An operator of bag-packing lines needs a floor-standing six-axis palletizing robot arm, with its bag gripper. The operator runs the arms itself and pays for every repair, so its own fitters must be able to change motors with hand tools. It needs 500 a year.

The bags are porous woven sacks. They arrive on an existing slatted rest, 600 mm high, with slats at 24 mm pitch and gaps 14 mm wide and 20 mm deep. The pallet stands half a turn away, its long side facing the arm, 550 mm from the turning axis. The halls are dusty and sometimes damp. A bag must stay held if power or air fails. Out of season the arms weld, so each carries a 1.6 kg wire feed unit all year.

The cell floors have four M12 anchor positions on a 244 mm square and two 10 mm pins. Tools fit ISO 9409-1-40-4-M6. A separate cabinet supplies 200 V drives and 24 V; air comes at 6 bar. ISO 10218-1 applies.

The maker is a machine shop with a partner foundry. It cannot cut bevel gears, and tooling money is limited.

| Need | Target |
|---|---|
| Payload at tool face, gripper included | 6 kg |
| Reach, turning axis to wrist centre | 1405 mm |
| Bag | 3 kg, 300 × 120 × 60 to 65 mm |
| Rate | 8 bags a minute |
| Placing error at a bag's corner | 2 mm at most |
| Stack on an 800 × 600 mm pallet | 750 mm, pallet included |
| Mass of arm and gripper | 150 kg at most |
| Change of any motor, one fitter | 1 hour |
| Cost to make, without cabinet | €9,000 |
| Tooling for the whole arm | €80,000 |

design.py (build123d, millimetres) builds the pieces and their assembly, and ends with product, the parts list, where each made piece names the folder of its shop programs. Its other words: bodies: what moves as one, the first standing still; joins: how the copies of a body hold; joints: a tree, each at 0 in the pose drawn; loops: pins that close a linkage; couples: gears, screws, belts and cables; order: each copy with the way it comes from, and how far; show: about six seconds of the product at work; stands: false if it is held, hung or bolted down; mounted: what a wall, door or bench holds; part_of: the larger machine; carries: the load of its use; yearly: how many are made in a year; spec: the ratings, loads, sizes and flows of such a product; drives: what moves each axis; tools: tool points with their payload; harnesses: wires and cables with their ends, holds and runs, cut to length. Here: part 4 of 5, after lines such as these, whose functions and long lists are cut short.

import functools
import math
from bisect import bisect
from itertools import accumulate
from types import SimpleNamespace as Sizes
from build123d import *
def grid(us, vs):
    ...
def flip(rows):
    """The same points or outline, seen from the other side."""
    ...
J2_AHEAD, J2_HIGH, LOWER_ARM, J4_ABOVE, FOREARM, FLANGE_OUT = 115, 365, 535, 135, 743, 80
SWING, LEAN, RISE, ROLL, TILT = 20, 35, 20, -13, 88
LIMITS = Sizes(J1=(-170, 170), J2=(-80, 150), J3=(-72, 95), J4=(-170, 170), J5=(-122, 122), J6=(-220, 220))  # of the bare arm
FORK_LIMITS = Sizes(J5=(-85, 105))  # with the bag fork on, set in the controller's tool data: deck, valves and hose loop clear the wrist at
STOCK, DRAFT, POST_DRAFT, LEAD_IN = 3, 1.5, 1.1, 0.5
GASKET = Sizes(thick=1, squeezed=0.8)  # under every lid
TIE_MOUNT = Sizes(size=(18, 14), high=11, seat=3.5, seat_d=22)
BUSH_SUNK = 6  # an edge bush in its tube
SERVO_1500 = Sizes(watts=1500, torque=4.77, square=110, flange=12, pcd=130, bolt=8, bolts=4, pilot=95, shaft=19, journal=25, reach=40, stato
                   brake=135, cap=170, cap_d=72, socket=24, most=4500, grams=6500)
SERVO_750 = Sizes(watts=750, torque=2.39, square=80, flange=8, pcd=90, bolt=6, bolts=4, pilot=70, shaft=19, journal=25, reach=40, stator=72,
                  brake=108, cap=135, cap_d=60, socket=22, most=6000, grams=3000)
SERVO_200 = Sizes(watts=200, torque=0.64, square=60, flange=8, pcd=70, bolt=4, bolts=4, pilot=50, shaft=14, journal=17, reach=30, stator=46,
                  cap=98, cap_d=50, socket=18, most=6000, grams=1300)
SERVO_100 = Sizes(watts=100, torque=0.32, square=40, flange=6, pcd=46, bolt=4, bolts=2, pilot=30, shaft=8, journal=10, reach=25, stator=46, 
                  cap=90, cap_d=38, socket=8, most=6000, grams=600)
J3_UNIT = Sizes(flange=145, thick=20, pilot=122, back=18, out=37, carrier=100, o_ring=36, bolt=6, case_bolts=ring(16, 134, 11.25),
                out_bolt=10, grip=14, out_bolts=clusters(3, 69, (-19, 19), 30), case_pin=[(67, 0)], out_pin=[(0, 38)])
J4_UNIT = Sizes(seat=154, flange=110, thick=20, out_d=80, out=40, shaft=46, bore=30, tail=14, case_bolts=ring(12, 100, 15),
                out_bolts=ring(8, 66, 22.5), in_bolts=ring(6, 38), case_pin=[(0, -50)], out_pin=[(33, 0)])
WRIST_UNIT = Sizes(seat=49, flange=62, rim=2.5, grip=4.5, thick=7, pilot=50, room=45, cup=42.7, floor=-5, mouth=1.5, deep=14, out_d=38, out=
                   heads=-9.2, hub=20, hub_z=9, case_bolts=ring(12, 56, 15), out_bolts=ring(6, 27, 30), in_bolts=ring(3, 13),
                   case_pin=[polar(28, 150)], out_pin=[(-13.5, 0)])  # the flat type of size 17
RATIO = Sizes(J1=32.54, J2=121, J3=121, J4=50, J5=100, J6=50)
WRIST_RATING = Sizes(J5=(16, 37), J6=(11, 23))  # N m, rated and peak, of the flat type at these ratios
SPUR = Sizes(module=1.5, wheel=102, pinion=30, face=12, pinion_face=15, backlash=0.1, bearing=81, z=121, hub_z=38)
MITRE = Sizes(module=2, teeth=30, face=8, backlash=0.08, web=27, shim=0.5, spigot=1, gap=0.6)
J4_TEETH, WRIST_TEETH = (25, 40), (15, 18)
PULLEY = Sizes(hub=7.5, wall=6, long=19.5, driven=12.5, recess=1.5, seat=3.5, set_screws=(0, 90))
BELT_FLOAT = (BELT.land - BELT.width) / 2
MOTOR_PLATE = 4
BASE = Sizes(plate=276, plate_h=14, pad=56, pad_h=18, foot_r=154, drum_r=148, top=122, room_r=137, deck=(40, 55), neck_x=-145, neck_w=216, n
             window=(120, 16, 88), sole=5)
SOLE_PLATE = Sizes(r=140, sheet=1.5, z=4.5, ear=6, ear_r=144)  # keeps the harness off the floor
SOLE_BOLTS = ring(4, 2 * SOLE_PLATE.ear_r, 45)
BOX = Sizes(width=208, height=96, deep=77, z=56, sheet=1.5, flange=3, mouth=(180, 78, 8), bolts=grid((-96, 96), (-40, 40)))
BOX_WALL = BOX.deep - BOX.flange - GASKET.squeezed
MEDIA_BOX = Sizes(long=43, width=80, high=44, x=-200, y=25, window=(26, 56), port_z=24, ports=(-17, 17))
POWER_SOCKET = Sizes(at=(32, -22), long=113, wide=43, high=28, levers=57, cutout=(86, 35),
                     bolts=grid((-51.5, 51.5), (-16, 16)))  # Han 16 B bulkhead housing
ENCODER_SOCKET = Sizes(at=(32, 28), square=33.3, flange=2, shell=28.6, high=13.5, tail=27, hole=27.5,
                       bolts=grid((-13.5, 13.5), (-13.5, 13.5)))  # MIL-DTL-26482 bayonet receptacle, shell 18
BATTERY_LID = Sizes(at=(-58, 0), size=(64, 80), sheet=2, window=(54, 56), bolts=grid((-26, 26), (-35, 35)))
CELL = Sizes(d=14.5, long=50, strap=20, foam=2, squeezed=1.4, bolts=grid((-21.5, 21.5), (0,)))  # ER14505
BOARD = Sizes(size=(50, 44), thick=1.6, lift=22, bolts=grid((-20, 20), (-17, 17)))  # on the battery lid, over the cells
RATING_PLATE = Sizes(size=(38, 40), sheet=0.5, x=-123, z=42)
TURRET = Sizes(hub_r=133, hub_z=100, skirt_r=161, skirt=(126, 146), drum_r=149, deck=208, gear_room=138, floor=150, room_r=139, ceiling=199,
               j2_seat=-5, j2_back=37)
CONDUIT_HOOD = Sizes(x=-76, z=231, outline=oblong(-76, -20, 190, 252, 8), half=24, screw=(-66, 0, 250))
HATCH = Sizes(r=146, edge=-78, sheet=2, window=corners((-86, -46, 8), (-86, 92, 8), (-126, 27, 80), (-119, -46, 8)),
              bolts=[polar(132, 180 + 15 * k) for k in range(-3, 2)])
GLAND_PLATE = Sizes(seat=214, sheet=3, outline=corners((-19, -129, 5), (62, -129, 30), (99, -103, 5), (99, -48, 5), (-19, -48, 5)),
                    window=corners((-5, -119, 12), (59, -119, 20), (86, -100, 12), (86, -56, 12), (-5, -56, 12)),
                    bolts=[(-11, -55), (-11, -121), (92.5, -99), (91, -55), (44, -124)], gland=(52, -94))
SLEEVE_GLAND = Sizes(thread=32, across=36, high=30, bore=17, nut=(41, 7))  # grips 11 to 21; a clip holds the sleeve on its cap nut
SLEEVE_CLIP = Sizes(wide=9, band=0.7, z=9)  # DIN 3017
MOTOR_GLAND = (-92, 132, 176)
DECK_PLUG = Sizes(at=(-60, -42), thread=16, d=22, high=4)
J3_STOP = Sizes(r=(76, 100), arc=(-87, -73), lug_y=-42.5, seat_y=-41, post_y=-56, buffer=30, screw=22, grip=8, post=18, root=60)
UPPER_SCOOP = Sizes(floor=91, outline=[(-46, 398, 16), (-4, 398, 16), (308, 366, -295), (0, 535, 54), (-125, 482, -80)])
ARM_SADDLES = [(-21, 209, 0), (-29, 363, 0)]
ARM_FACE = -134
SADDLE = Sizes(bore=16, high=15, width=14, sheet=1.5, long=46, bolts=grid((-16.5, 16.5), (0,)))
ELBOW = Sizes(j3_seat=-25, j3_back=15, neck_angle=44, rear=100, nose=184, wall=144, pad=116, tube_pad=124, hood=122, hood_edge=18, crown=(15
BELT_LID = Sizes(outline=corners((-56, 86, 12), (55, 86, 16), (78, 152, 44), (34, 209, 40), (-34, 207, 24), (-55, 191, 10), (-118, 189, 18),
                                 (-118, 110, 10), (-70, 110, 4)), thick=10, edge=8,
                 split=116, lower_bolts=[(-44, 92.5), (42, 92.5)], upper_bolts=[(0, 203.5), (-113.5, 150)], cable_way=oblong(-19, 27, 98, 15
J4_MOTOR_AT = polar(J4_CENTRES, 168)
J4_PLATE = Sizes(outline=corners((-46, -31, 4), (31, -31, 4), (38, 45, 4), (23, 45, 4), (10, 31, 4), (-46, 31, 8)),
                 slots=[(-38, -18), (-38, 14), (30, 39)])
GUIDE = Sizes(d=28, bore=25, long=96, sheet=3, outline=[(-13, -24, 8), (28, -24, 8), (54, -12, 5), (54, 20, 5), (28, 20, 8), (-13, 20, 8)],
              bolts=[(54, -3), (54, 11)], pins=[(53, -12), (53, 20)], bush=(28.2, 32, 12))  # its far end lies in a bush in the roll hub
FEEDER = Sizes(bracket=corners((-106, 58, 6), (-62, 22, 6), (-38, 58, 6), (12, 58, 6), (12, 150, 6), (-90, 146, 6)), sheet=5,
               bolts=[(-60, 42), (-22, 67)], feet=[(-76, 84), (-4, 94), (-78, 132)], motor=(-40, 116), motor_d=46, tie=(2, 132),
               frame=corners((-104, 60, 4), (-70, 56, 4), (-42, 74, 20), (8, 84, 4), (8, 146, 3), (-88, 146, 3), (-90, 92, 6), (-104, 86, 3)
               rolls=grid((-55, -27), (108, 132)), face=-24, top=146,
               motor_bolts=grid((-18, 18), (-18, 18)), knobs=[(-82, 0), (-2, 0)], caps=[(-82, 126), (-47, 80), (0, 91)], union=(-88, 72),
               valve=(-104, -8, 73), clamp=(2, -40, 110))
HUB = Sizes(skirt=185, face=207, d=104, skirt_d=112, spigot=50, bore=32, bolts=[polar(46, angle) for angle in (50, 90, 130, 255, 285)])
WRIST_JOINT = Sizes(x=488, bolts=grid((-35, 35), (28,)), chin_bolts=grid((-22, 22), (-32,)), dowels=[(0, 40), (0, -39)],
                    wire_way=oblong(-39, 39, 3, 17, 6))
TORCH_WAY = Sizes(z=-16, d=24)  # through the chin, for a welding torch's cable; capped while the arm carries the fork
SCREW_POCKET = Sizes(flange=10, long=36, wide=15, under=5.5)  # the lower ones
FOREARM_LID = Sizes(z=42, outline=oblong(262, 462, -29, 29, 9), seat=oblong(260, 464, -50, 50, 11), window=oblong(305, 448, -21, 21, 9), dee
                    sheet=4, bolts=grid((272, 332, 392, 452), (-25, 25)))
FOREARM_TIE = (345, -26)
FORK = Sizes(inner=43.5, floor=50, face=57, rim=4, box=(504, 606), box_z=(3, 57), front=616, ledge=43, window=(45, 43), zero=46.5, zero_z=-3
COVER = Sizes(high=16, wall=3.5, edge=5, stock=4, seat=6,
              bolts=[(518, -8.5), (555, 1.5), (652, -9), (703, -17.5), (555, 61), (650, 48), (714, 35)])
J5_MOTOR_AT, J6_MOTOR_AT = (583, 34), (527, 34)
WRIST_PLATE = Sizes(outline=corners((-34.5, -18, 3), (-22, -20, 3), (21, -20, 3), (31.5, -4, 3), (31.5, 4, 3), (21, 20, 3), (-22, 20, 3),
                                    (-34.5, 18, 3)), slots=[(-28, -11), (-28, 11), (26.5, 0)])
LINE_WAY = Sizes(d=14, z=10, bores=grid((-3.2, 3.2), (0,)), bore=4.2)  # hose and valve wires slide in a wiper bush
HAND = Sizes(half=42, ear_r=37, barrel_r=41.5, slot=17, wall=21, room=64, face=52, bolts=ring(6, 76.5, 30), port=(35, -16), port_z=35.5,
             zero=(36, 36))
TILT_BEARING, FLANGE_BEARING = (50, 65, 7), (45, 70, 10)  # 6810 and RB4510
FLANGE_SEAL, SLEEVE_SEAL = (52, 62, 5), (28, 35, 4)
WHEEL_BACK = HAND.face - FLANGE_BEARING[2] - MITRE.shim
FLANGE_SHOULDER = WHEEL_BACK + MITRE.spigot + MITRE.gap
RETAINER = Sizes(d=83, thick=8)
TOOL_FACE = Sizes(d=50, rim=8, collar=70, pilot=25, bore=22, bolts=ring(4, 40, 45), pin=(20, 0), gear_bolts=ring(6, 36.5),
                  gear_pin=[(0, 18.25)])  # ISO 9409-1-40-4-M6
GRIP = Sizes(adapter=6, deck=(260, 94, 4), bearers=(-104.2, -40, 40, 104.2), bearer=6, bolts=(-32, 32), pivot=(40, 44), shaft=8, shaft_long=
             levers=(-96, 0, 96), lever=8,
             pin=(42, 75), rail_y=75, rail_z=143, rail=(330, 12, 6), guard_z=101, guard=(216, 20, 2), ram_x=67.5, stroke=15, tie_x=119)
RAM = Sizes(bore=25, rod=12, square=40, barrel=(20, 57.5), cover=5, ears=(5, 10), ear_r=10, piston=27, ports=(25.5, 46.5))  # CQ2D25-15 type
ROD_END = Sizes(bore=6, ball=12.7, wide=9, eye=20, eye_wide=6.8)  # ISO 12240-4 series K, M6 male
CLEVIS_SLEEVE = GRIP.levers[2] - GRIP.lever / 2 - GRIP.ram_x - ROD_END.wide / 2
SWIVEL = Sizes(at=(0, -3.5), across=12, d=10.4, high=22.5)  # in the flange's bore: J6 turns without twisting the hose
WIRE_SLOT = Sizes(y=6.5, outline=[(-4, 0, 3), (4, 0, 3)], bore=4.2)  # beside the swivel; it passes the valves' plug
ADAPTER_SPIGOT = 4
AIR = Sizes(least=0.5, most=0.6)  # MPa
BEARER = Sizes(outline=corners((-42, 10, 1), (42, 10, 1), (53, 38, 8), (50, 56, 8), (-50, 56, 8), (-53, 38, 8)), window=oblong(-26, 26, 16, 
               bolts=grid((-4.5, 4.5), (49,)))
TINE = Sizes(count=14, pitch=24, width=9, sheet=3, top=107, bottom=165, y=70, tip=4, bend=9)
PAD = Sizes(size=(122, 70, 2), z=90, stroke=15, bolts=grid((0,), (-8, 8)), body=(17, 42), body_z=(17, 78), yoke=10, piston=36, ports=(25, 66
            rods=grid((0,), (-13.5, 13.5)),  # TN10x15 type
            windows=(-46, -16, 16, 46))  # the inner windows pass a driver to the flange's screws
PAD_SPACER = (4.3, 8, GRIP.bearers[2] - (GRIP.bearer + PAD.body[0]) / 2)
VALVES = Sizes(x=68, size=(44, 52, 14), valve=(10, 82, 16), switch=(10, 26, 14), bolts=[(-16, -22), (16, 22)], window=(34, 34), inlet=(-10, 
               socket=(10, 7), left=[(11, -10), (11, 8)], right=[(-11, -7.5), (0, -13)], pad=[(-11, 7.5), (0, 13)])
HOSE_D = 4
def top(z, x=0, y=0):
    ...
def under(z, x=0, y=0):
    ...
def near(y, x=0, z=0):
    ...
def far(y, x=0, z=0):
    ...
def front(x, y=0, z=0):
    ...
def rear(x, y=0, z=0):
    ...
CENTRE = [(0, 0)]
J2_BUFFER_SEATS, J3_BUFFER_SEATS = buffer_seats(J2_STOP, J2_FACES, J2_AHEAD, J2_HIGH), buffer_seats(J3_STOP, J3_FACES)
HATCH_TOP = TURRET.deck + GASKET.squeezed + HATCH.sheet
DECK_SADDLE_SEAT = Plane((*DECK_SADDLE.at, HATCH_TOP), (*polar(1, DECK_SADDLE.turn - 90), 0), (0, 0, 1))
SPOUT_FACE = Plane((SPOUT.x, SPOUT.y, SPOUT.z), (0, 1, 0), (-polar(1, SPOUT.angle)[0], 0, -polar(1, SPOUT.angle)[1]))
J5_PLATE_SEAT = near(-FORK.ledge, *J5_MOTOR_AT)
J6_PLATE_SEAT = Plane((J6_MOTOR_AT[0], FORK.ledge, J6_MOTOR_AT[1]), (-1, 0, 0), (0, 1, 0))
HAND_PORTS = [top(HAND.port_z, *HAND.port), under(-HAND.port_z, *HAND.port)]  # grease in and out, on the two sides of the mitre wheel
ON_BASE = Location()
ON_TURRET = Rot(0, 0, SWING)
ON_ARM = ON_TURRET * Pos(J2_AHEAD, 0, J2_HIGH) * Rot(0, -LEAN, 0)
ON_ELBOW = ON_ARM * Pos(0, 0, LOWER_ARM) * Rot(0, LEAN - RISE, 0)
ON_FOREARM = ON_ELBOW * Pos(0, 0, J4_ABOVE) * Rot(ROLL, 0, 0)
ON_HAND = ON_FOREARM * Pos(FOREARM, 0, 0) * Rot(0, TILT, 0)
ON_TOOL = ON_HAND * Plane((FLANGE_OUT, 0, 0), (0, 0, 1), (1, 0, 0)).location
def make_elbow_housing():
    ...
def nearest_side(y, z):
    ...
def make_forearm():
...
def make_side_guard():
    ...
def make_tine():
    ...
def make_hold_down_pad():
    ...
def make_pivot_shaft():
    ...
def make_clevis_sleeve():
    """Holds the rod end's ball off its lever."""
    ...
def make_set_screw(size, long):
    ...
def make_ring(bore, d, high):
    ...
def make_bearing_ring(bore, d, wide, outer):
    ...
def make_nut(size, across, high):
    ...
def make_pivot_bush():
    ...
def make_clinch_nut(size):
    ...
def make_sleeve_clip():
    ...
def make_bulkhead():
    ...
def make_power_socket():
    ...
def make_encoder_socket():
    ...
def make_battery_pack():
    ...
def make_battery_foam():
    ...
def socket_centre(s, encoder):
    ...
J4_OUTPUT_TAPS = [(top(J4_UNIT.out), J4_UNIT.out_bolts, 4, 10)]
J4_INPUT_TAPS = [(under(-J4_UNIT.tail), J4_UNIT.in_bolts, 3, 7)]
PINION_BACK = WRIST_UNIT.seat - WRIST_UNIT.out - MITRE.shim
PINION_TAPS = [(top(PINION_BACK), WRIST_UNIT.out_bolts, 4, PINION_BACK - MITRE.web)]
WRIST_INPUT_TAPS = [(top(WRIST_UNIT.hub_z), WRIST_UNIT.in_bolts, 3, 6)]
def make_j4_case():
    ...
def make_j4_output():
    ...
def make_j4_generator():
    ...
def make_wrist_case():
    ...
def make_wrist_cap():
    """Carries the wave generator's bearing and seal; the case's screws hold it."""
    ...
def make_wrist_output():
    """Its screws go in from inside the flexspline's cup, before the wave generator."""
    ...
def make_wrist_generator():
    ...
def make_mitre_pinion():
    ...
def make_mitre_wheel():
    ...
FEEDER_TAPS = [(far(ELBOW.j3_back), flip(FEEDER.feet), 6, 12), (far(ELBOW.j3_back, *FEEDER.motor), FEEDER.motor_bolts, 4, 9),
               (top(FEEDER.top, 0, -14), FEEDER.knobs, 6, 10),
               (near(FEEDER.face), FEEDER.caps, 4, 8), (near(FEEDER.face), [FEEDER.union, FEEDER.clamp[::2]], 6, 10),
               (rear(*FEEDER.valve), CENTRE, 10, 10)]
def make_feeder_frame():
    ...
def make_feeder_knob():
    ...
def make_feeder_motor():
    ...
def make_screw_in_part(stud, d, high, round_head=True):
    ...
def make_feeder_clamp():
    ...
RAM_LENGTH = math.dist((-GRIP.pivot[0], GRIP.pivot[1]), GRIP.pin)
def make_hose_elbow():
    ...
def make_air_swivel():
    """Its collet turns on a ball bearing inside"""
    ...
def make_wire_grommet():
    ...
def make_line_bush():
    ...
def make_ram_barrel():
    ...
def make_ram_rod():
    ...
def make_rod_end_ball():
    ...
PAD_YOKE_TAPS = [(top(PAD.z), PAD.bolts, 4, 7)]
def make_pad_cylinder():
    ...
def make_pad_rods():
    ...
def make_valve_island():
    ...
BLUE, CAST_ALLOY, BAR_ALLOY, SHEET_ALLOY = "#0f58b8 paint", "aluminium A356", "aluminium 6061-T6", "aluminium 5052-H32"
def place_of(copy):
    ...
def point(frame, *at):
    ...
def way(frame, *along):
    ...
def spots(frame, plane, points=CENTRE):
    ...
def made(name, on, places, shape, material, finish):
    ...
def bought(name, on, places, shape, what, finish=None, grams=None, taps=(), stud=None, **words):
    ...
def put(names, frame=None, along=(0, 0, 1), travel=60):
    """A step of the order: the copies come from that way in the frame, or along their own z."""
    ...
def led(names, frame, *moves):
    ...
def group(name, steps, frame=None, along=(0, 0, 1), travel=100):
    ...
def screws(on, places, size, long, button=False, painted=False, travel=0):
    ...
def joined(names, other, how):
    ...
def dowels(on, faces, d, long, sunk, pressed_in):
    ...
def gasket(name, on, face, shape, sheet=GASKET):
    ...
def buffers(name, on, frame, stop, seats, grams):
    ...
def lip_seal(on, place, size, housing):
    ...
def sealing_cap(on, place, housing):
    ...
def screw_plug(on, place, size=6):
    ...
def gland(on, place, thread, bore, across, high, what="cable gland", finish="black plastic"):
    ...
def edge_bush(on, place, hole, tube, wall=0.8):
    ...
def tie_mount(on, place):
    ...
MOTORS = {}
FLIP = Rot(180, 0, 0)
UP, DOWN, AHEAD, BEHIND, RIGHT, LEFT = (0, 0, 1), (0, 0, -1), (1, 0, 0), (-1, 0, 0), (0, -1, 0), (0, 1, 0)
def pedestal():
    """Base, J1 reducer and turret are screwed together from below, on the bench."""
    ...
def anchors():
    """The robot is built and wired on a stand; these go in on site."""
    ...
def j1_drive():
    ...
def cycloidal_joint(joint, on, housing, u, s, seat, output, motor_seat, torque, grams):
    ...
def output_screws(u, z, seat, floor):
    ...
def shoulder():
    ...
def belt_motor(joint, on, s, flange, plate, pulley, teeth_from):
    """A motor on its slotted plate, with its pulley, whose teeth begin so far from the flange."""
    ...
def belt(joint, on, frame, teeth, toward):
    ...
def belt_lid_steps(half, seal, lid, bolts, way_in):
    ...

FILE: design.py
def elbow():
    e, u, what = ELBOW, J4_UNIT, f"hollow strain wave reducer size 25, ratio {RATIO.J4}, 39 N m, with crossed-roller bearing"
    back, axis = ON_ELBOW * far(e.j3_back).location, ON_ELBOW * front(0, 0, J4_ABOVE).location
    seat, rolled = axis * Pos(0, 0, u.seat), ON_FOREARM * front(u.seat).location
    belt_x = u.seat + PULLEY.recess - u.tail - PULLEY.driven
    pulley = axis * Pos(0, 0, belt_x)
    plate = axis * Pos(*J4_MOTOR_AT, e.pad - MOTOR_PLATE)
    guide = [{"put": made("Guide bracket", "elbow", axis * Pos(0, 0, e.tube_pad - GUIDE.sheet), make_guide_bracket, "stainless steel 304",
                          "stainless steel")},
             put(joined(made("Guide tube", "elbow", axis * Pos(0, 0, e.tube_pad - GUIDE.sheet - 2), make_guide_tube, "stainless steel 304",
                             "stainless steel"), "Guide bracket-1", "weld"))]
    for end in (under(BUSH_SUNK), top(GUIDE.long - BUSH_SUNK)):
        guide.append(edge_bush("elbow", spots(place_of("Guide tube-1"), end), GUIDE.bore, "Guide tube-1"))
    motor = belt_motor("J4", "elbow", SERVO_200, plate * Rot(0, 0, 90) * FLIP,
                       made("J4 motor plate", "elbow", plate, make_j4_motor_plate, "mild steel S235", "zinc steel"),
                       ("J4 motor pulley", make_j4_motor_pulley), belt_x - e.pad + MOTOR_PLATE)
    steps = [{"put": made("Elbow housing", "elbow", ON_ELBOW, make_elbow_housing, CAST_ALLOY, BLUE)},
             *cycloidal_joint("J3", "elbow", "Elbow housing-1", J3_UNIT, SERVO_750, ON_ELBOW * near(e.j3_seat).location,
                              ON_ARM * near(e.j3_seat, 0, LOWER_ARM).location, back * Rot(0, 0, -90), 167, 4700),
             *screw_plug("elbow", back * Pos(0, 52)), *buffers("Elbow buffer", "elbow", ON_ELBOW, J3_STOP, J3_BUFFER_SEATS, 14),
             dowels("elbow", spots(seat, top(0), u.case_pin), 4, 10, 5, "Elbow housing-1"),
             put(bought("J4 reducer case", "elbow", seat, make_j4_case, what, "steel", 800) + bought("J4 reducer output", "forearm", rolled,
                     make_j4_output, what, "steel", 900, J4_OUTPUT_TAPS)
                 + bought("J4 wave generator", "J4 input", seat, make_j4_generator, what, "steel", 380, J4_INPUT_TAPS)),
             screws("elbow", spots(seat, top(u.thick), u.case_bolts), 4, 30),
             dowels("forearm", spots(rolled, top(u.out), u.out_pin), 4, 24, 5, "J4 reducer output-1"),
             put(made("Roll hub", "forearm", rolled * Pos(0, 0, u.out), make_roll_hub, BAR_ALLOY, BLUE)),
             screws("forearm", spots(ON_FOREARM, front(HUB.face - 5), u.out_bolts), 4, 16),
             put(joined(bought("Guide bush", "forearm", rolled * Pos(0, 0, u.out + 2), (make_ring, *GUIDE.bush),
                               "dry polymer plain bush {} x {} x {}".format(GUIDE.d, *GUIDE.bush[1:]), "black plastic", material="acetal (POM)"),
                        "Roll hub-1", "press"), travel=20),
             put(made("J4 reducer pulley", "J4 input", pulley, make_j4_reducer_pulley, BAR_ALLOY, "aluminium"), along=DOWN),
             screws("J4 input", spots(pulley, under(PULLEY.seat), u.in_bolts), 3, 12),
             put(belt("J4", "elbow", pulley * Pos(0, 0, BELT_FLOAT), J4_TEETH, J4_MOTOR_AT)["put"], axis, DOWN),
             *group("J4 motor", motor, axis, DOWN), screws("elbow", spots(plate, under(0), flip(J4_PLATE.slots)), 4, 12),
             dowels("elbow", spots(axis, under(e.tube_pad), flip(GUIDE.pins)), 4, 10, 6, "Elbow housing-1"),
             *group("guide tube", guide, axis, DOWN, 130), screws("elbow", spots(axis, under(e.tube_pad - GUIDE.sheet), flip(GUIDE.bolts)), 4, 10),
             *belt_lid_steps("Lower", make_lower_belt_gasket, make_lower_belt_lid, BELT_LID.lower_bolts, BEHIND)]
    return [*group("elbow", steps, ON_ARM, LEFT, 30), *output_screws(J3_UNIT, LOWER_ARM, e.j3_seat, UPPER_SCOOP.floor)]


def feeder():
    """The feed unit of the arm's welding dress stays on the elbow; its clamp holds the tool conduit."""
    f, back = FEEDER, ELBOW.j3_back
    motor = ON_ELBOW * far(back, *f.motor).location
    what = "four-roll wire feed unit with 24 V 40 W gear motor"  # the motor turns the rolls by gears inside the frame
    unit = [{"put": bought("Feeder frame", "elbow", ON_ELBOW, make_feeder_frame, what, "aluminium", 800, FEEDER_TAPS)},
            put(bought("Feeder motor", "elbow", motor, make_feeder_motor, what, "black paint", 600)),
            screws("elbow", spots(motor, top(28), f.motor_bolts), 4, 35, travel=90),
            put(bought("Feeder knob", "elbow", spots(ON_ELBOW, FEEDER_TAPS[2][0], f.knobs), make_feeder_knob, "roll pressure knob M6",
                       "black plastic", 15, stud=(6, 8))),
            put(bought("Feeder clamp", "elbow", spots(ON_ELBOW, near(f.face, *f.clamp[::2])), make_feeder_clamp,
                       "conduit holder 16 with clamp screw, M6 stud", "brass", 50, stud=(6, 8))),
            put(bought("Feeder gas union", "elbow", spots(ON_ELBOW, near(f.face, *f.union)), (make_screw_in_part, 6, 14, 12, False),
                       "capped gas union M6", "brass", 25, stud=(6, 6))),
            put(bought("Feeder inlet cap", "elbow", spots(ON_ELBOW, rear(*f.valve)), (make_screw_in_part, 10, 24, 14), "knurled inlet cap M10",
                       "black plastic", 10, stud=(10, 6))),
            put(bought("Feeder thumb screw", "elbow", spots(ON_ELBOW, near(f.face), f.caps), (make_screw_in_part, 4, 12, 7), "thumb screw M4",
                       "black plastic", 3, stud=(4, 6)))]
    return [put(made("Feeder bracket", "elbow", spots(ON_ELBOW, near(back + f.sheet)), make_feeder_bracket, SHEET_ALLOY, "aluminium"), ON_ELBOW,
                (-1, 0, 1)),
            screws("elbow", spots(ON_ELBOW, far(back + f.sheet), flip(f.bolts)), 6, 16), *group("feeder", unit, ON_ELBOW, RIGHT, 90),
            screws("elbow", spots(ON_ELBOW, far(back + f.sheet), flip(f.feet)), 6, 16),
            *tie_mount("elbow", ON_ELBOW * far(back + f.sheet, *f.tie).location * Rot(0, 0, 90))]


def bearing(name, what, size, place, inner_on, outer_on, grams):
    return (bought(f"{name} inner ring", inner_on, place, (make_bearing_ring, *size, False), what, "steel", 0.45 * grams)
            + bought(f"{name} outer ring", outer_on, place, (make_bearing_ring, *size, True), what, "steel", 0.55 * grams))


def hand():
    h, axis = HAND, ON_HAND * front(0).location
    gear = f"mitre bevel gear m{MITRE.module} {MITRE.teeth} teeth, hardened, ground and lapped as a pair"
    spindle = [{"put": made("Tool flange", "tool", axis * Rot(0, 0, 90), make_tool_flange, "alloy steel 42CrMo4", "steel")},
               *group("retainer", [{"put": made("Bearing retainer", "hand", axis * Pos(0, 0, h.face), make_bearing_retainer, BAR_ALLOY, BLUE)},
                                   put(lip_seal("hand", axis * under(h.face + RETAINER.thick).location, FLANGE_SEAL, "Bearing retainer-1"), axis)],
                      axis, DOWN),
               put(bearing("J6 bearing", "crossed-roller bearing RB4510", FLANGE_BEARING, axis * Pos(0, 0, h.face - FLANGE_BEARING[2]), "tool",
                           "hand", 150), along=DOWN),
               put(bought("Wheel shim", "tool", axis * Pos(0, 0, WHEEL_BACK), (make_ring, FLANGE_BEARING[0] + 0.1, 55, MITRE.shim),
                          "shim ring DIN 988 45x55, picked to set the mesh", "steel", 3), along=DOWN),
               dowels("tool", spots(axis * Rot(0, 0, 90), under(FLANGE_SHOULDER), TOOL_FACE.gear_pin), 4, 10, 5, "Tool flange-1"),
               put(bought("Mitre wheel", "tool", axis * Rot(0, 0, 90), make_mitre_wheel, f"{gear}, bored 28", "steel", 150), along=DOWN),
               screws("tool", spots(axis * Rot(0, 0, 90), under(MITRE.web + 1), TOOL_FACE.gear_bolts), 3, 20)]
    pinion = [{"put": bought("Mitre pinion", "J6 pinion", spots(ON_HAND, far(0)), make_mitre_pinion, f"{gear}, recessed 38", "steel", 120, PINION_TAPS)},
              dowels("J6 pinion", spots(ON_HAND, far(PINION_BACK), WRIST_UNIT.out_pin), 3, 8, 4 - MITRE.shim, "Mitre pinion-1"),
              put(made("Pinion shim", "J6 pinion", spots(ON_HAND, far(PINION_BACK)), make_pinion_shim, "stainless steel 304", "stainless steel"))]
    steps = [{"put": made("Wrist body", "hand", ON_HAND, make_wrist_body, CAST_ALLOY, BLUE)},
             dowels("hand", spots(ON_HAND, near(WRIST_UNIT.out - WRIST_UNIT.seat), WRIST_UNIT.out_pin), 3, 8, 4, "Wrist body-1"),
             put(lip_seal("hand", axis * Pos(0, 0, h.slot), SLEEVE_SEAL, "Wrist body-1")),
             *group("spindle", spindle, axis), screws("hand", spots(axis, top(h.face + RETAINER.thick), h.bolts), 3, 14),
             *[step for port in HAND_PORTS for step in screw_plug("hand", ON_HAND * port.location)], *group("pinion", pinion, ON_HAND, LEFT),
             put(bearing("J5 bearing", "ball bearing 6810-2RS", TILT_BEARING, ON_HAND * far(h.half - TILT_BEARING[2]).location, "forearm",
                         "hand", 52))]
    joined(["J5 bearing outer ring-1"], "Wrist body-1", "glue")  # retaining compound; the inner ring floats on the J6 reducer's pilot
    return steps


def wrist_drive(joint, side, out_on, motor_at, plate_seat, long):
    u, sign = WRIST_UNIT, 1 if side is far else -1
    what = f"flat strain wave reducer size 17, ratio {getattr(RATIO, joint)}, {getattr(WRIST_RATING, joint)[0]} N m, with crossed-roller bearing"
    seat, output = ON_FOREARM * side(sign * u.seat, FOREARM).location, ON_HAND * side(sign * u.seat).location
    pulley, plate = seat * under(u.hub_z + PULLEY.driven - PULLEY.recess).location, ON_FOREARM * plate_seat.location
    motor = belt_motor(joint, "forearm", SERVO_100, plate * Rot(0, 0, -90) * FLIP,
                       made("Wrist motor plate", "forearm", plate, make_wrist_motor_plate, "mild steel S235", "zinc steel"),
                       ("Wrist motor pulley", make_wrist_motor_pulley), u.seat + u.hub_z - PULLEY.recess - FORK.ledge)
    return [dowels("forearm", spots(seat, top(0), u.case_pin), 3, 8, 8 - u.rim, "Wrist fork-1"),
            put(bought(f"{joint} reducer case", "forearm", seat, make_wrist_case, what, "steel", 80)
                + bought(f"{joint} reducer output", out_on, output, make_wrist_output, what, "steel", 110)),
            screws(out_on, spots(output, top(u.heads), u.out_bolts), 4, long, travel=40),
            put(bought(f"{joint} wave generator", f"{joint} input", seat, make_wrist_generator, what, "steel", 80, WRIST_INPUT_TAPS)
                + bought(f"{joint} reducer cap", "forearm", seat, make_wrist_cap, what, "steel", 80)),
            screws("forearm", spots(seat, top(u.grip), u.case_bolts), 3, 10, button=True),
            put(made("Wrist reducer pulley", f"{joint} input", pulley, make_wrist_reducer_pulley, BAR_ALLOY, "aluminium"), seat),
            screws(f"{joint} input", spots(pulley, under(PULLEY.seat), u.in_bolts), 3, 12),
            *group(f"{joint} motor", motor, plate, travel=120), screws("forearm", spots(plate, top(MOTOR_PLATE), WRIST_PLATE.slots), 3, 10),
            belt(joint, "forearm", seat * Pos(0, 0, u.hub_z - PULLEY.recess + BELT_FLOAT), WRIST_TEETH,
                 (motor_at[0] - FOREARM, -sign * motor_at[1]))]


def pocketed_screws(facing, x, bolts):
    """Laid into their pockets from outside."""
    steps = []
    for at in bolts:
        seat = facing(x, *at)
        screw = screws("forearm", spots(ON_FOREARM, seat), 5, 20, painted=True)["put"]
        steps.append(led(screw, ON_FOREARM, 21 * seat.z_dir, 2 * nearest_side(*at)))
    return steps


def forearm():
    w = WRIST_JOINT
    wrist = [{"put": made("Wrist fork", "forearm", ON_FOREARM, make_wrist_fork, CAST_ALLOY, BLUE)},
             dowels("forearm", spots(ON_FOREARM, rear(w.x), flip(w.dowels)), 4, 10, 5, "Wrist fork-1"),
             put(joined(bought("Line bush", "forearm", spots(ON_FOREARM, rear(FORK.front, 0, LINE_WAY.z)), make_line_bush,
                               f"slit sealing bush, two holes of {HOSE_D}, for a bore of {LINE_WAY.d}", "black rubber", 1, material="rubber PU"),
                        "Wrist fork-1", "press"), along=DOWN, travel=15),
             put(sealing_cap("forearm", spots(ON_FOREARM, front(w.x, 0, TORCH_WAY.z)), "Wrist fork-1"), along=DOWN, travel=15),
             *group("hand", hand(), ON_FOREARM, AHEAD),
             *wrist_drive("J5", near, "hand", J5_MOTOR_AT, J5_PLATE_SEAT, 16),
             *wrist_drive("J6", far, "J6 pinion", J6_MOTOR_AT, J6_PLATE_SEAT, 12),
             led(sealing_cap("hand", spots(ON_HAND, far(HAND.slot)), "Wrist body-1"), ON_HAND, (0, -12, 0), (-70, 0, 0)),
             edge_bush("tool", spots(ON_HAND, rear(HAND.slot + BUSH_SUNK)), TOOL_FACE.bore, "Tool flange-1")]
    return [put(made("Forearm", "forearm", ON_FOREARM, make_forearm, CAST_ALLOY, BLUE), along=AHEAD),
            *pocketed_screws(front, HUB.face + SCREW_POCKET.flange, HUB.bolts),
            *tie_mount("forearm", ON_FOREARM * Pos(FOREARM_TIE[0], 0, FOREARM_TIE[1] - 1)),
            *group("wrist", wrist, ON_FOREARM, AHEAD), *pocketed_screws(rear, w.x - SCREW_POCKET.flange, w.bolts),
            screws("forearm", spots(ON_FOREARM, front(w.x + 8), w.chin_bolts), 5, 16, painted=True)]


FORK_SIDES = {"left": ON_TOOL, "right": ON_TOOL * Rot(0, 0, 180)}
RAM_SLOPE = math.degrees(math.atan2(GRIP.pin[1] - GRIP.pivot[1], GRIP.pin[0] + GRIP.pivot[0]))
RAMS = {side: frame * Pos(GRIP.ram_x, -GRIP.pivot[0], GRIP.pivot[1]) * Rot(RAM_SLOPE - 90, 0, 0) * Rot(0, 0, 180 * (side == "left"))
        for side, frame in FORK_SIDES.items()}


def comb(side):
    g, on, frame = GRIP, f"{side} fork", FORK_SIDES[side]
    steps = [{"put": made("Tine rail", on, spots(frame, near(g.rail_y, 0, g.rail_z)), make_tine_rail, BAR_ALLOY, "aluminium")},
             put(made("Tine", on, [frame * Pos(x, 0) * Rot(0, 0, 90) for x in TINE_XS], make_tine, "wear steel 450 HB", "#55565c paint"),
                 frame, RIGHT),
             screws(on, spots(frame, near(TINE.y - TINE.sheet, 0, g.rail_z), grid(TINE_XS, (0,))), 3, 8, button=True)]
    return [*group(f"{side} comb", steps, frame), led(screws(on, spots(frame, near(g.rail_y - g.rail[2], 0, g.rail_z), grid(g.levers, (0,))), 4, 16,
                                                             button=True)["put"], frame, (0, -18, 0), (0, 0, 60))]


def pad_bridge(inner):
    """The pad's cylinder is bolted between the inner bearers, over the middle of the pad."""
    twin, half, steps = f"twin-rod air cylinder TN type, 10 x {PAD.stroke}, with 0.4 mm restrictor elbows", GRIP.bearers[2] + GRIP.bearer / 2, []
    sides = [frame * front(0).location for frame in FORK_SIDES.values()]
    steps.append({"put": bought("Pad cylinder", "tool", ON_TOOL, make_pad_cylinder, twin, "aluminium", 105)
                  + bought("Pad cylinder rods", "pad", ON_TOOL, make_pad_rods, twin, "steel", 35, PAD_YOKE_TAPS)})
    for side, bearer in zip(sides, inner[::-1]):
        steps += [put(bought("Pad spacer", "tool", spots(side, top(PAD.body[0] / 2), BEARER.bolts), (make_ring, *PAD_SPACER),
                             "spacer {} x {} x {}".format(*PAD_SPACER), "aluminium", material=BAR_ALLOY)), put([bearer], side)]
    for side in sides:
        steps += [screws("tool", spots(side, top(half), BEARER.bolts[:1]), 4, 90),
                  put(bought("Nut M4", "tool", spots(side, under(-half), flip(BEARER.bolts[:1])), (make_nut, 4, 7, 3.2), "ISO4032 M4"), travel=10)]
    return steps


def ram(side):
    """Two bushes bring its clevis down to the shaft of the other comb."""
    frame = RAMS[side]
    what = f"compact air cylinder CQ2D type, {RAM.bore} x {GRIP.stroke}, with rubber bumpers, clevis, ball rod end and meter-out throttle elbows"
    barrel = bought("Fork cylinder", f"{side} barrel", frame, make_ram_barrel, what, "aluminium", 145)
    steps = [{"put": barrel + bought("Fork cylinder rod", f"{side} rod", frame, make_ram_rod, what, "steel", 50)
              + bought("Rod end ball", f"{side} fork", spots(frame, front(0, 0, RAM_LENGTH)), make_rod_end_ball, what, "steel", 5)}]
    steps += [pivot_bushes(f"{side} barrel", spots(frame, face), barrel[0]) for face in (front(RAM.ears[1]), rear(-RAM.ears[1]))]
    return group(f"{side} ram", steps, FORK_SIDES[side], travel=60)


def pivot_bushes(on, places, housing):
    return put(joined(bought("Pivot bush", on, places, make_pivot_bush, "flanged plain bush 8x10x7", "bronze", 2), housing, "press"), travel=10)


def gripper_adapter():
    spigot, face = ON_TOOL * under(-ADAPTER_SPIGOT, *SWIVEL.at).location, ON_TOOL * Pos(*SWIVEL.at, GRIP.adapter)
    steps = [{"put": made("Gripper adapter", "tool", ON_TOOL, make_gripper_adapter, BAR_ALLOY, "aluminium")},
             put(bought("Air swivel", "tool", spigot, make_air_swivel, f"rotary push-in fitting KSH type, {HOSE_D} mm, M5", "steel", 9, stud=(5, 4))),
             put(bought("Hose elbow", "tool", face, make_hose_elbow, f"barbed elbow fitting {HOSE_D} mm, M5", "brass", 4, stud=(5, 4)))]
    grommet = bought("Wire grommet", "tool", ON_TOOL * Pos(0, WIRE_SLOT.y, -ADAPTER_SPIGOT), make_wire_grommet,
                     "slit oblong strain-relief grommet 14 x 6", "black rubber", 1, material="rubber NBR")
    return [*group("gripper adapter", steps, ON_TOOL, travel=60), put(joined(grommet, "Gripper adapter-1", "press"), travel=20)]


def gripper():
    g, (y, z) = GRIP, GRIP.pivot
    bearers = made("Bearer", "tool", [ON_TOOL * front(x - g.bearer / 2).location for x in g.bearers], make_bearer, BAR_ALLOY, "aluminium")
    steps = [{"put": made("Gripper deck", "tool", ON_TOOL * Pos(0, 0, g.adapter), make_gripper_deck, BAR_ALLOY, "aluminium")},
             *group("pad bridge", pad_bridge(bearers[1:3]), ON_TOOL), put(bearers[::3], ON_TOOL),
             screws("tool", spots(ON_TOOL, under(g.adapter), grid(g.bearers, g.bolts)), 4, 12, button=True)]
    for k, x in enumerate(g.bearers):
        face = rear(x - g.bearer / 2, 0, z) if x > 0 else front(x + g.bearer / 2, 0, z)
        steps.append(pivot_bushes("tool", spots(ON_TOOL, face, grid((-y, y), (0,))), f"Bearer-{k + 1}"))
    for side, frame in FORK_SIDES.items():
        steps += [put(made("Fork lever", f"{side} fork", [frame * front(x - g.lever / 2).location for x in g.levers], make_fork_lever, BAR_ALLOY,
                           "#a83a62 paint"), frame, LEFT), *ram(side)]
    for side, frame in FORK_SIDES.items():
        on, pin = f"{side} fork", frame * rear(g.levers[2] - g.lever / 2, *g.pin).location
        steps += [put(made("Pivot shaft", on, spots(frame, front(0, y, z)), make_pivot_shaft, "stainless steel 304", "stainless steel"),
                      travel=g.shaft_long),
                  put(bought("Set screw M4x6", on, spots(frame, under(z - g.shaft / 2 - 6, 0, y), grid(g.levers, (0,))), (make_set_screw, 4, 6),
                             "ISO4026 M4x6"), travel=40),
                  put(made("Clevis sleeve", on, pin, make_clevis_sleeve, "stainless steel 303", "stainless steel"), frame, travel=20),
                  led(screws(on, pin * Pos(0, 0, CLEVIS_SLEEVE + ROD_END.wide), ROD_END.bore, 40)["put"], frame, (-42, 0, 0), (0, 0, 100)),
                  put(made("Side guard", on, spots(frame, near(g.rail_y, 0, g.guard_z)), make_side_guard, SHEET_ALLOY, "white paint"), travel=10),
                  screws(on, spots(frame, near(g.rail_y - g.guard[2], 0, g.guard_z), grid(g.levers, (0,))), 4, 10, button=True)]
    island = ON_TOOL * under(g.adapter, VALVES.x).location
    steps += [put(bought("Valve island", "tool", island, make_valve_island,
                         "valve island, two 10 mm 5/2 double-solenoid valves 24 V 1 W with inlet check valve, twin outlets, silencers and pressure switches",
                         "light grey plastic", 170)),
              screws("tool", spots(island, top(VALVES.size[2]), VALVES.bolts), 3, 20),
              *tie_mount("tool", ON_TOOL * Pos(g.tie_x, 0, g.adapter + g.deck[2]))]
    return [put(joined(bought("Spring pin 6x16", "tool", ON_TOOL * Pos(*TOOL_FACE.pin, -7), (make_ring, 3.6, 6, 16),
                              "slotted pin 6 x 16 to ISO 8752, sold 6.5 across", "blackened steel", 2), "Tool flange-1", "press")),
            *gripper_adapter(), *group("gripper", steps, ON_TOOL),
            screws("tool", spots(ON_TOOL, top(g.adapter + g.deck[2]), TOOL_FACE.bolts), 6, 20, travel=170),
            led(made("Hold down pad", "pad", ON_TOOL * Pos(0, 0, PAD.z), make_hold_down_pad, SHEET_ALLOY, "aluminium"), ON_TOOL, (0, 0, 5),
                (240, 0, 0)),
            screws("pad", spots(ON_TOOL, top(PAD.z + PAD.size[2]), PAD.bolts), 4, 8, button=True), *comb("left"), *comb("right")]


IN_BOX = front(BASE.neck_x - BOX.deep, 0, BOX.z).location
ON_BATTERY_LID = IN_BOX * Pos(*BATTERY_LID.at, -GASKET.squeezed)
ON_BOARD = ON_BATTERY_LID * Pos(0, 0, BOARD.lift - BATTERY_LID.sheet)
MEDIA_PORT = rear(MEDIA_BOX.x - MEDIA_BOX.long / 2, MEDIA_BOX.y, BOX.z + BOX.height / 2 + MEDIA_BOX.port_z)


def welded(name, places, shape, to, **way_in):
    return put(joined(made(name, "base", places, shape, "steel DC01", BLUE), to, "weld"), **way_in)


def connector_box():
    lid, m, t = ON_BATTERY_LID, MEDIA_BOX, BOX.sheet
    hood, ports = under(BOX.z + BOX.height / 2 + m.high, m.x, m.y).location, grid(m.ports, (0,))
    box = [{"put": made("Connector box", "base", IN_BOX, make_connector_box, "steel DC01", BLUE)},
           *[put(joined(bought(f"Clinch nut M{size}", "base", spots(IN_BOX, top(t), points), (make_clinch_nut, size), f"CLINCH M{size}"),
                        "Connector box-1", "press")) for size, points in BOX_NUTS.items()],
           put(joined(made("Box spacer", "base", spots(IN_BOX, top(t), BOX.bolts), make_box_spacer, "mild steel S235", BLUE),
                      "Connector box-1", "weld"), travel=80),
           welded("Box top", spots(IN_BOX, near(BOX.height / 2)), make_box_top, "Connector box-1", along=DOWN),
           welded("Box bottom", spots(IN_BOX, near(t - BOX.height / 2)), make_box_bottom, "Connector box-1"),
           welded("Box flange", spots(IN_BOX, top(BOX_WALL)), make_box_flange, "Connector box-1"),
           welded("Media box", hood, make_media_box, "Box top-1", along=DOWN),
           welded("Media box end", spots(hood, near(m.width / 2)), make_media_box_end, "Media box-1", along=DOWN),
           welded("Media box end", spots(hood, near(t - m.width / 2)), make_media_box_end, "Media box-1")]
    joined(["Box top-1", "Box bottom-1"], "Box flange-1", "weld")
    joined(["Media box end-1", "Media box end-2"], "Box top-1", "weld")
    power, encoder = (IN_BOX * under(0, *s.at).location for s in (POWER_SOCKET, ENCODER_SOCKET))
    box += [put(bought("Power socket", "base", power, make_power_socket,
                       "heavy-duty bulkhead socket 16 B, 12 contacts 40 A and 28 contacts 10 A, 250 V, with seal and two latches", "grey paint", 280)),
            screws("base", spots(power, top(4), POWER_SOCKET.bolts), 4, 10),
            put(bought("Encoder socket", "base", encoder, make_encoder_socket,
                       "round bayonet receptacle MIL-DTL-26482, 18-32, 32 contacts 7.5 A, nickel-plated shell, with seal", "steel", 35)),
            screws("base", spots(encoder, top(ENCODER_SOCKET.flange), ENCODER_SOCKET.bolts), 3, 8)]
    box += [put(bought("Air inlet", "base", spots(ON_BASE, MEDIA_PORT, ports[:1]), make_bulkhead, "bulkhead push-in fitting 8 to 4 mm", "brass", 16,
                       stud=(12, 10))
                + bought("Tool socket", "base", spots(ON_BASE, MEDIA_PORT, ports[1:]), make_bulkhead, "M12 panel socket, 8 pins", "steel", 16,
                         stud=(12, 10))),
            led(bought("Panel nut M12", "base", spots(ON_BASE, MEDIA_PORT.offset(-t - 3), ports), (make_nut, 12, 15, 3), "panel nut M12", "brass", 2,
                       [(top(3), CENTRE, 12, 3)]), ON_BASE, (20, 0, 0), (0, 0, -50), (90, 0, 0))]
    foam = bought("Battery foam", "base", lid * Pos(0, 0, CELL.d + CELL.squeezed - CELL.foam), make_battery_foam,
                  "self-adhesive foam pad 20 x 20 x 2", "black rubber", material="foam")
    strap = [{"put": made("Battery retainer", "base", lid, make_battery_retainer, "steel DC01", "zinc steel")},
             put(joined(foam, "Battery retainer-1", "glue"), along=DOWN)]
    cells = [{"put": made("Battery lid", "base", lid * Pos(0, 0, -BATTERY_LID.sheet), make_battery_lid, "steel DC01", BLUE)},
             put(joined(bought("Standoff", "base", spots(lid, top(-BATTERY_LID.sheet), BOARD.bolts), (make_ring, 3, 4.2, BOARD.lift),
                               f"STANDOFF M3x{BOARD.lift}"), "Battery lid-1", "press"), along=DOWN),
             put(bought("Encoder battery", "base", lid, make_battery_pack, "primary battery pack 3.6 V 5 Ah, two ER14505 with lead and plug",
                        "#1a78c8 plastic", 40)),
             *group("battery strap", strap, lid), screws("base", spots(lid, under(-BATTERY_LID.sheet), CELL.bolts), 3, 8, button=True),
             put(bought("Nut M3", "base", spots(lid, top(1), CELL.bolts), (make_nut, 3, 5.5, 2.4), "ISO4032 M3")),
             put(made("Battery board", "base", ON_BOARD, make_battery_board, "FR4", "green")),
             screws("base", spots(ON_BOARD, top(BOARD.thick), BOARD.bolts), 3, 6, button=True)]
    p = RATING_PLATE
    side = Pos(p.x, -BASE.neck_w / 2 - 2, -BASE.sole) * Rot(-DRAFT, 0, 0) * near(0, 0, p.z + BASE.sole).location
    return [put(gasket("Box gasket", "base", IN_BOX * Pos(0, 0, BOX.deep - GASKET.squeezed), make_box_gasket), along=DOWN),
            *group("connector box", box, ON_BASE, BEHIND), screws("base", spots(IN_BOX, under(0), BOX.bolts), 5, 85),
            put(gasket("Battery gasket", "base", lid, make_battery_gasket), along=DOWN),
            *group("batteries", cells, ON_BASE, BEHIND), screws("base", spots(lid, under(-BATTERY_LID.sheet), BATTERY_LID.bolts), 4, 8, button=True),
            put(joined(made("Rating plate", "base", side, make_rating_plate, SHEET_ALLOY, "aluminium"), "Base-1", "glue"), along=(0, 1, 0.05))]


SADDLES = [("turret", ON_TURRET * DECK_SADDLE_SEAT.location)] + [("lower arm", ON_ARM * near(ARM_FACE, x, z).location) for x, z, _ in ARM_SADDLES]
GLAND_PLATE_TOP = GLAND_PLATE.seat + GASKET.squeezed + GLAND_PLATE.sheet
GLANDS = Sizes(sleeve=ON_TURRET * Pos(*GLAND_PLATE.gland, GLAND_PLATE_TOP) * Rot(0, 0, 90), spout=ON_ELBOW * SPOUT_FACE.location * Rot(0, 0, -90),
               motors=ON_TURRET * far(MOTOR_GLAND[1], *MOTOR_GLAND[::2]).location,
               conduit=ON_TURRET * rear(CONDUIT_HOOD.x, 0, CONDUIT_HOOD.z).location)

def sleeve_gland(on, place):
    g = SLEEVE_GLAND
    step = gland(on, place, g.thread, g.bore, g.across, g.high, "cable gland with a slit insert", "grey plastic")
    clip = bought("Sleeve clip", on, place * Pos(0, 0, SLEEVE_CLIP.z), make_sleeve_clip, "worm-drive hose clip 25-40 x 9", "stainless steel", 18)
    return [step, put(joined(clip, step["put"][0], "clamp"), travel=g.high - SLEEVE_CLIP.z + 2)]


def turret_glands():
    what = "conduit gland with strain-relief insert"
    return [gland("turret", GLANDS.motors, 25, 21.8, 32, 20, what), gland("turret", GLANDS.conduit, 20, 16, 24, 12, what)]


def gland_plate():
    """The harness is drawn up through the hand hole and through the loose plate, which is then screwed down."""
    p, g, face = GLAND_PLATE, SLEEVE_GLAND, ON_TURRET * Pos(0, 0, GLAND_PLATE.seat)
    nut = bought("Lock nut M32", "turret", GLANDS.sleeve * under(-p.sheet).location, (make_nut, g.thread, *g.nut), "gland lock nut M32x1.5",
                 "grey plastic", 6, [(top(g.nut[1]), CENTRE, g.thread, g.nut[1])], material="PA6")
    steps = [{"put": made("Gland plate", "turret", face * Pos(0, 0, GASKET.squeezed), make_gland_plate, "steel DC01", BLUE)},
             *sleeve_gland("turret", GLANDS.sleeve), put(nut, travel=12)]
    return [put(gasket("Gland plate gasket", "turret", face, make_gland_plate_gasket), travel=12),
            {"group": "gland plate", "steps": steps}, led(["@gland plate"], ON_TURRET, (0, 0, 28), (0, -120, 0)),
            led(screws("turret", spots(ON_TURRET, top(GLAND_PLATE_TOP), p.bolts), 5, 12, painted=True)["put"], ON_TURRET, (0, 0, 36), (0, -130, 0))]


def covers():
    lid, p, sole = FOREARM_LID, DECK_PLUG, SOLE_PLATE.z - SOLE_PLATE.sheet
    steps = [put(bought("Breather plug", "turret", ON_TURRET * Pos(*p.at, TURRET.deck), (make_screw_in_part, p.thread, p.d, p.high),
                        "breather plug M16x1.5", "brass", stud=(p.thread, 6))),
             put(gasket("Hatch gasket", "turret", ON_TURRET * Pos(0, 0, TURRET.deck), make_hatch_gasket), along=BEHIND),
             put(made("Turret hatch", "turret", ON_TURRET * Pos(0, 0, HATCH_TOP - HATCH.sheet), make_turret_hatch, "steel DC01", BLUE), along=BEHIND),
             screws("turret", spots(ON_TURRET, top(HATCH_TOP), HATCH.bolts), 5, 12, painted=True),
             *belt_lid_steps("Upper", make_upper_belt_gasket, make_upper_belt_lid, BELT_LID.upper_bolts, UP)]
    for on, place in SADDLES:
        steps += [put(made("Conduit saddle", on, place, make_conduit_saddle, "steel DC01", "zinc steel"), travel=30),
                  screws(on, spots(place, top(SADDLE.sheet), SADDLE.bolts), 5, 12, travel=50)]
    for name, shape, side, sign, seen in (("Right", make_right_wrist_cover, near, -1, list), ("Left", make_left_wrist_cover, far, 1, flip)):
        face = FORK.face + GASKET.squeezed
        steps += [put(made("Wrist gasket", "forearm", spots(ON_FOREARM, near(sign * (FORK.face + GASKET.squeezed / 2) + GASKET.thick / 2)),
                           make_wrist_gasket, "rubber NBR", "black rubber"), ON_FOREARM, (0, sign, 0)),
                  put(made(f"{name} wrist cover", "forearm", ON_FOREARM * Pos(0, sign * face), shape, CAST_ALLOY, BLUE), along=(0, sign, 0)),
                  screws("forearm", spots(ON_FOREARM, side(sign * (face + COVER.seat)), seen(COVER.bolts)), 3, 12, painted=True)]
    return [*steps, put(gasket("Forearm gasket", "forearm", ON_FOREARM * Pos(0, 0, lid.z), make_forearm_gasket)),
            put(made("Forearm lid", "forearm", ON_FOREARM * Pos(0, 0, lid.z + GASKET.squeezed), make_forearm_lid, SHEET_ALLOY, BLUE)),
            screws("forearm", spots(ON_FOREARM, top(lid.z + GASKET.squeezed + lid.sheet), lid.bolts), 3, 12, button=True, painted=True),
            put(made("Sole plate", "base", Pos(0, 0, sole), make_sole_plate, "galvanised steel DX51D", "zinc steel"), along=DOWN, travel=10),
            screws("base", spots(ON_BASE, under(sole), SOLE_BOLTS), 4, 8, button=True)]


ORDER = [*pedestal(), *turret_glands(), *j1_drive(), *shoulder(), *elbow(), *sleeve_gland("elbow", GLANDS.spout), *feeder(), *forearm(),
         *gripper(), *gland_plate(), *connector_box(), *covers(), *anchors()]


# ---- Motion
def hinge(name, on, moves, frame, along=(0, 0, 1), limits=None, pose=0, kind="hinge"):
    return {"name": name, "type": kind, "on": on, "moves": moves, "at": point(frame, 0, 0, 0), "axis": way(frame, *along),
            **({"range": [v - pose for v in limits]} if limits else {})}


JOINTS = [hinge("J1", "base", "turret", ON_TURRET * Pos(0, 0, TURRET.hub_z), limits=LIMITS.J1, pose=SWING),
          hinge("J2", "turret", "lower arm", ON_ARM, LEFT, LIMITS.J2, -LEAN),
          hinge("J3", "lower arm", "elbow", ON_ELBOW, RIGHT, LIMITS.J3, RISE - LEAN),
          hinge("J4", "elbow", "forearm", ON_FOREARM * Pos(J4_UNIT.seat, 0), AHEAD, LIMITS.J4, ROLL),
          hinge("J5", "forearm", "hand", ON_HAND, LEFT, LIMITS.J5, TILT),
          hinge("J6", "hand", "tool", ON_TOOL, limits=LIMITS.J6),
          hinge("J1 gear", "turret", "J1 gear", place_of("Centre gear-1")),
          hinge("J6 pinion", "hand", "J6 pinion", place_of("J6 reducer output-1")),
          *[hinge(f"{j} input", on, f"{j} input", place_of(f"{j} wave generator-1"))
            for j, on in (("J4", "elbow"), ("J5", "forearm"), ("J6", "forearm"))],
          *[hinge(f"{j} rotor", on, f"{j} rotor", MOTORS[j].place, DOWN)
            for j, on in zip(MOTORS, ("turret", "turret", "elbow", "elbow", "forearm", "forearm"))],
          hinge("pad", "tool", "pad", ON_TOOL * Pos(0, 0, 70), limits=(0, PAD.stroke), kind="slide")]
LOOPS = []
for fork_side, fork_frame in FORK_SIDES.items():
    JOINTS += [hinge(f"{fork_side} fork", "tool", f"{fork_side} fork", fork_frame * Pos(0, *GRIP.pivot), BEHIND, (0, 36.2)),
               hinge(f"{fork_side} barrel", "tool", f"{fork_side} barrel", fork_frame * Pos(GRIP.ram_x, -GRIP.pivot[0], GRIP.pivot[1]),
                     BEHIND, (0, 7.4)),
               hinge(f"{fork_side} ram", f"{fork_side} barrel", f"{fork_side} rod", RAMS[fork_side] * Pos(0, 0, 50), limits=(0, GRIP.stroke),
                     kind="slide")]
    LOOPS.append({"between": [f"{fork_side} rod", f"{fork_side} fork"], "at": point(fork_frame, GRIP.ram_x, *GRIP.pin),
                  "axis": way(fork_frame, *AHEAD)})

# Tilting J5 rolls the mitre wheel on its pinion, and the controller turns the J6 motor to make that good; left out of the couples
COUPLES = [{"follows": "J1 gear", "drive": "J1", "ratio": -RATIO.J1, "between": ["J1 reducer input-1", "J1 reducer carrier-1"], "unit": True},
           {"follows": "J1 rotor", "drive": "J1 gear", "ratio": SPUR.wheel / SPUR.pinion, "between": ["J1 pinion-1", "Centre gear-1"]},
           *[{"follows": f"{j} rotor", "drive": j, "ratio": -getattr(RATIO, j), "between": [f"{j} reducer input-1", f"{j} reducer carrier-1"],
              "unit": True} for j in ("J2", "J3")],
           {"follows": "J6 pinion", "drive": "J6", "ratio": -1, "between": ["Mitre pinion-1", "Mitre wheel-1"]},
           *[{"follows": f"{j} input", "drive": drive, "ratio": -getattr(RATIO, j), "between": [f"{j} wave generator-1", f"{j} reducer output-1"],
              "unit": True} for j, drive in (("J4", "J4"), ("J5", "J5"), ("J6", "J6 pinion"))],
           {"follows": "J4 rotor", "drive": "J4 input", "between": ["J4 motor pulley-1", "J4 reducer pulley-1"], "belt": "J4 belt-1"},
           *[{"follows": f"{j} rotor", "drive": f"{j} input", "between": [f"Wrist motor pulley-{k}", f"Wrist reducer pulley-{k}"],
              "belt": f"{j} belt-1"} for k, j in ((1, "J5"), (2, "J6"))]]

DRIVES = [{"joint": j, "by": [f"{j} motor stator-1", f"{j} motor rotor-1"], "rated": rated, "peak": peak, "speed": speed, "brake": True,
           **({"with": "J5"} if j == "J6" else {})}
          for j, rated, peak, speed in (("J1", 420, 1225, 158), ("J2", 412, 1029, 145), ("J3", 167, 412, 140), ("J4", 36, 98, 217),
                                        ("J5", *WRIST_RATING.J5, 172), ("J6", *WRIST_RATING.J6, 500))]
# A ram holds its comb shut with its rod side: 5.3 N m at the least pressure, against 3.2 from bag and comb in the fastest swing.
DRIVES += [{"joint": f"{side} ram", "by": [f"Fork cylinder-{k}", f"Fork cylinder rod-{k}"], "speed": 100,
            "rated": round(AIR.least * math.pi * (RAM.bore ** 2 - RAM.rod ** 2) / 4), "peak": math.floor(AIR.most * math.pi * RAM.bore ** 2 / 4)}
           for k, side in enumerate(FORK_SIDES, 1)]
DRIVES.append({"joint": "pad", "by": ["Pad cylinder-1", "Pad cylinder rods-1"], "rated": 50, "peak": 94, "speed": 100})

SHOW = [{"move": {"J1": -50, "J2": 65, "J3": 5, "J4": -ROLL, "J5": -38, "J6": 0, "left ram": GRIP.stroke, "right ram": GRIP.stroke}, "seconds": 1.4},
        {"move": {"left ram": 0, "right ram": 0, "pad": PAD.stroke}, "seconds": 0.5},
        {"move": {"J1": 30, "J2": 35, "J3": 15, "J5": 2, "J6": 45}, "seconds": 1.1},
        {"move": {"J1": 125, "J2": 75, "J3": 15, "J5": -38, "J6": 180}, "seconds": 1.2},
        {"move": {"left ram": GRIP.stroke, "right ram": GRIP.stroke, "pad": 0}, "seconds": 0.5},
        {"move": {"J1": 0, "J2": 0, "J3": 0, "J4": -45, "J5": -20, "J6": 0, "left ram": 0, "right ram": 0}, "seconds": 1.5},
        {"move": {"J4": 0, "J5": 0}, "seconds": 0.5}]
assert all(FORK_LIMITS.J5[0] <= TILT + step["move"].get("J5", 0) <= FORK_LIMITS.J5[1] for step in SHOW)


# The cabinet holds the drivers, a fuse for each supply, the stop button and the contactor that it opens; its lines end at the base's sockets.
#   Earth: power socket to the earth screw in the base, and a core to each motor
#   200 V three-phase, a servo driver for each motor: J1, J2 6 A; J3 3.6 A; J4 1.4 A; J5, J6 0.9 A (three times that for seconds)
#     J1 to J3 on the power socket's 40 A contacts, 1 to 12; J4 to J6 on 13 to 24
#   24 V brake outputs, 0.3 to 0.8 A each, which the stop button cuts with the drives. Power socket 25 to 36
#   24 V 1.7 A for the feeder motor. Power socket 37, 38
#   5 V 0.1 A, one RS-485 pair and the screen for each encoder. Encoder socket 1 to 30
#     Through the joints each pair is a thin screened cable of its own, loose in the bundle, which bears 900 degrees of twist a metre
#     An encoder's three screens are joined in a solder sleeve at each end, share one pin, and are earthed at its driver
#   3.6 V from the battery in the base, through the battery board and each encoder's third pair, keeps the turn counts
#   24 V 0.2 A: four valve coils and two pressure switches on the fork. Tool socket. Air at 6 bar: air inlet
PHASES = {"J1": (1.5, 6, 0.8), "J2": (1.5, 6, 0.8), "J3": (0.75, 3.6, 0.4), "J4": (0.34, 1.4, 0.3), "J5": (0.25, 0.9, 0.3), "J6": (0.25, 0.9, 0.3)}  # mm2, amps, brake amps
LEADS = {"J1": (110, 112), "J2": (108, 80), "J3": (125, 125), "J4": (50, 46), "J5": (146, 151), "J6": (93, 92)}  # from the last breakout or plug pair: power, encoder
PLUG_PAIRS = Sizes(x=428, ys=(12, 16), zs=(26, 13), ways=(24, 10))  # of the wrist motors' leads, in the forearm lid's window
MOTOR_ENDS, SMALL_PLUGS = ("power", "encoder"), ("Micro-Fit 2x3", "Nano-Fit 2x4")
AIR_HOSE = {"kind": "PU hose 4x2.5", "d": HOSE_D}


def plug(on, by, frame, at, out, row=None, **words):
    return {"on": on, "by": by, "at": point(frame, *at), "out": way(frame, *out), **({"row": way(frame, *row)} if row else {}), **words}


def hold(frame, at, along, **words):
    return {"at": point(frame, *at), "along": way(frame, *along), **words}


def tied(number, bundle, aside=0):
    mount = f"Tie mount-{number}"
    return hold(place_of(mount), (0, aside, TIE_MOUNT.high + bundle / 2), AHEAD, tie=mount)


def gripped(copy, high, along=UP):
    return hold(place_of(copy), (0, 0, high), along, by=copy)


def via(frame, *points):
    return [point(frame, *p) for p in points]


def motor_plug(joint, encoder):
    s, place = MOTORS[joint].servo, MOTORS[joint].place
    out = Vector({"J1": DOWN, "J2": AHEAD, "J3": DOWN, "J4": LEFT, "J5": LEFT, "J6": RIGHT}[joint])
    mouth = socket_centre(s, encoder) + out * (s.socket - 3 * abs(out.Z)) / 2 - Vector(UP) * 1.4 * (encoder and s is SERVO_100)
    on = f"{joint} motor {'encoder' if encoder else 'brake'}-1"
    if s is SERVO_100:
        return plug(on, "lead", place, mouth, out, UP, pitch=1.3)
    by = "M12 8" if encoder else "M12 power 6" if s is SERVO_200 else "M17 7"
    return plug(on, by, place, mouth, out, fitted_in_place=s is SERVO_1500, keyed="each lead reaches one motor only")


def lead_side(joint):
    return 1 if joint == "J5" else -1


def inline_plug(joint, encoder, out, mates):
    p = PLUG_PAIRS
    return plug("Forearm-1", SMALL_PLUGS[encoder], ON_FOREARM, (p.x, p.ys[encoder] * lead_side(joint), p.zs[encoder]), out, LEFT, mates=mates,
                keyed="marker sleeves")


def power_cores(joint):
    mm2, amps, brake = PHASES[joint]
    cores = (("U", mm2, "red", amps), ("V", mm2, "white", amps), ("W", mm2, "black", amps), ("PE", mm2, "green-yellow", 0),
             ("BRAKE+", min(mm2, 0.34), "yellow", brake), ("BRAKE-", min(mm2, 0.34), "blue", brake))
    return [(pin, f"{joint}_{net}", f"{size} mm2 flex {colour}", load) for pin, (net, size, colour, load) in enumerate(cores, 1)]


def encoder_cores(joint):
    return [(f"{joint}_5V", "red", 0.1), (f"{joint}_0V", "black", 0.1), (f"{joint}_SD+", "blue", 0.02), (f"{joint}_SD-", "white", 0.02),
            (f"{joint}_SCREEN", "drain", 0), ("VBAT", "orange", 0.001), ("GND", "brown", 0.001)]


def encoder_cable(joint, start, first_pin, end):
    return {"kind": "6x0.14 screened twisted-pair robot cable", "d": 5, "from": start, "to": end,
            "cores": [[net, str(first_pin + k), str(1 + k), colour, load] for k, (net, colour, load) in enumerate(encoder_cores(joint))]}
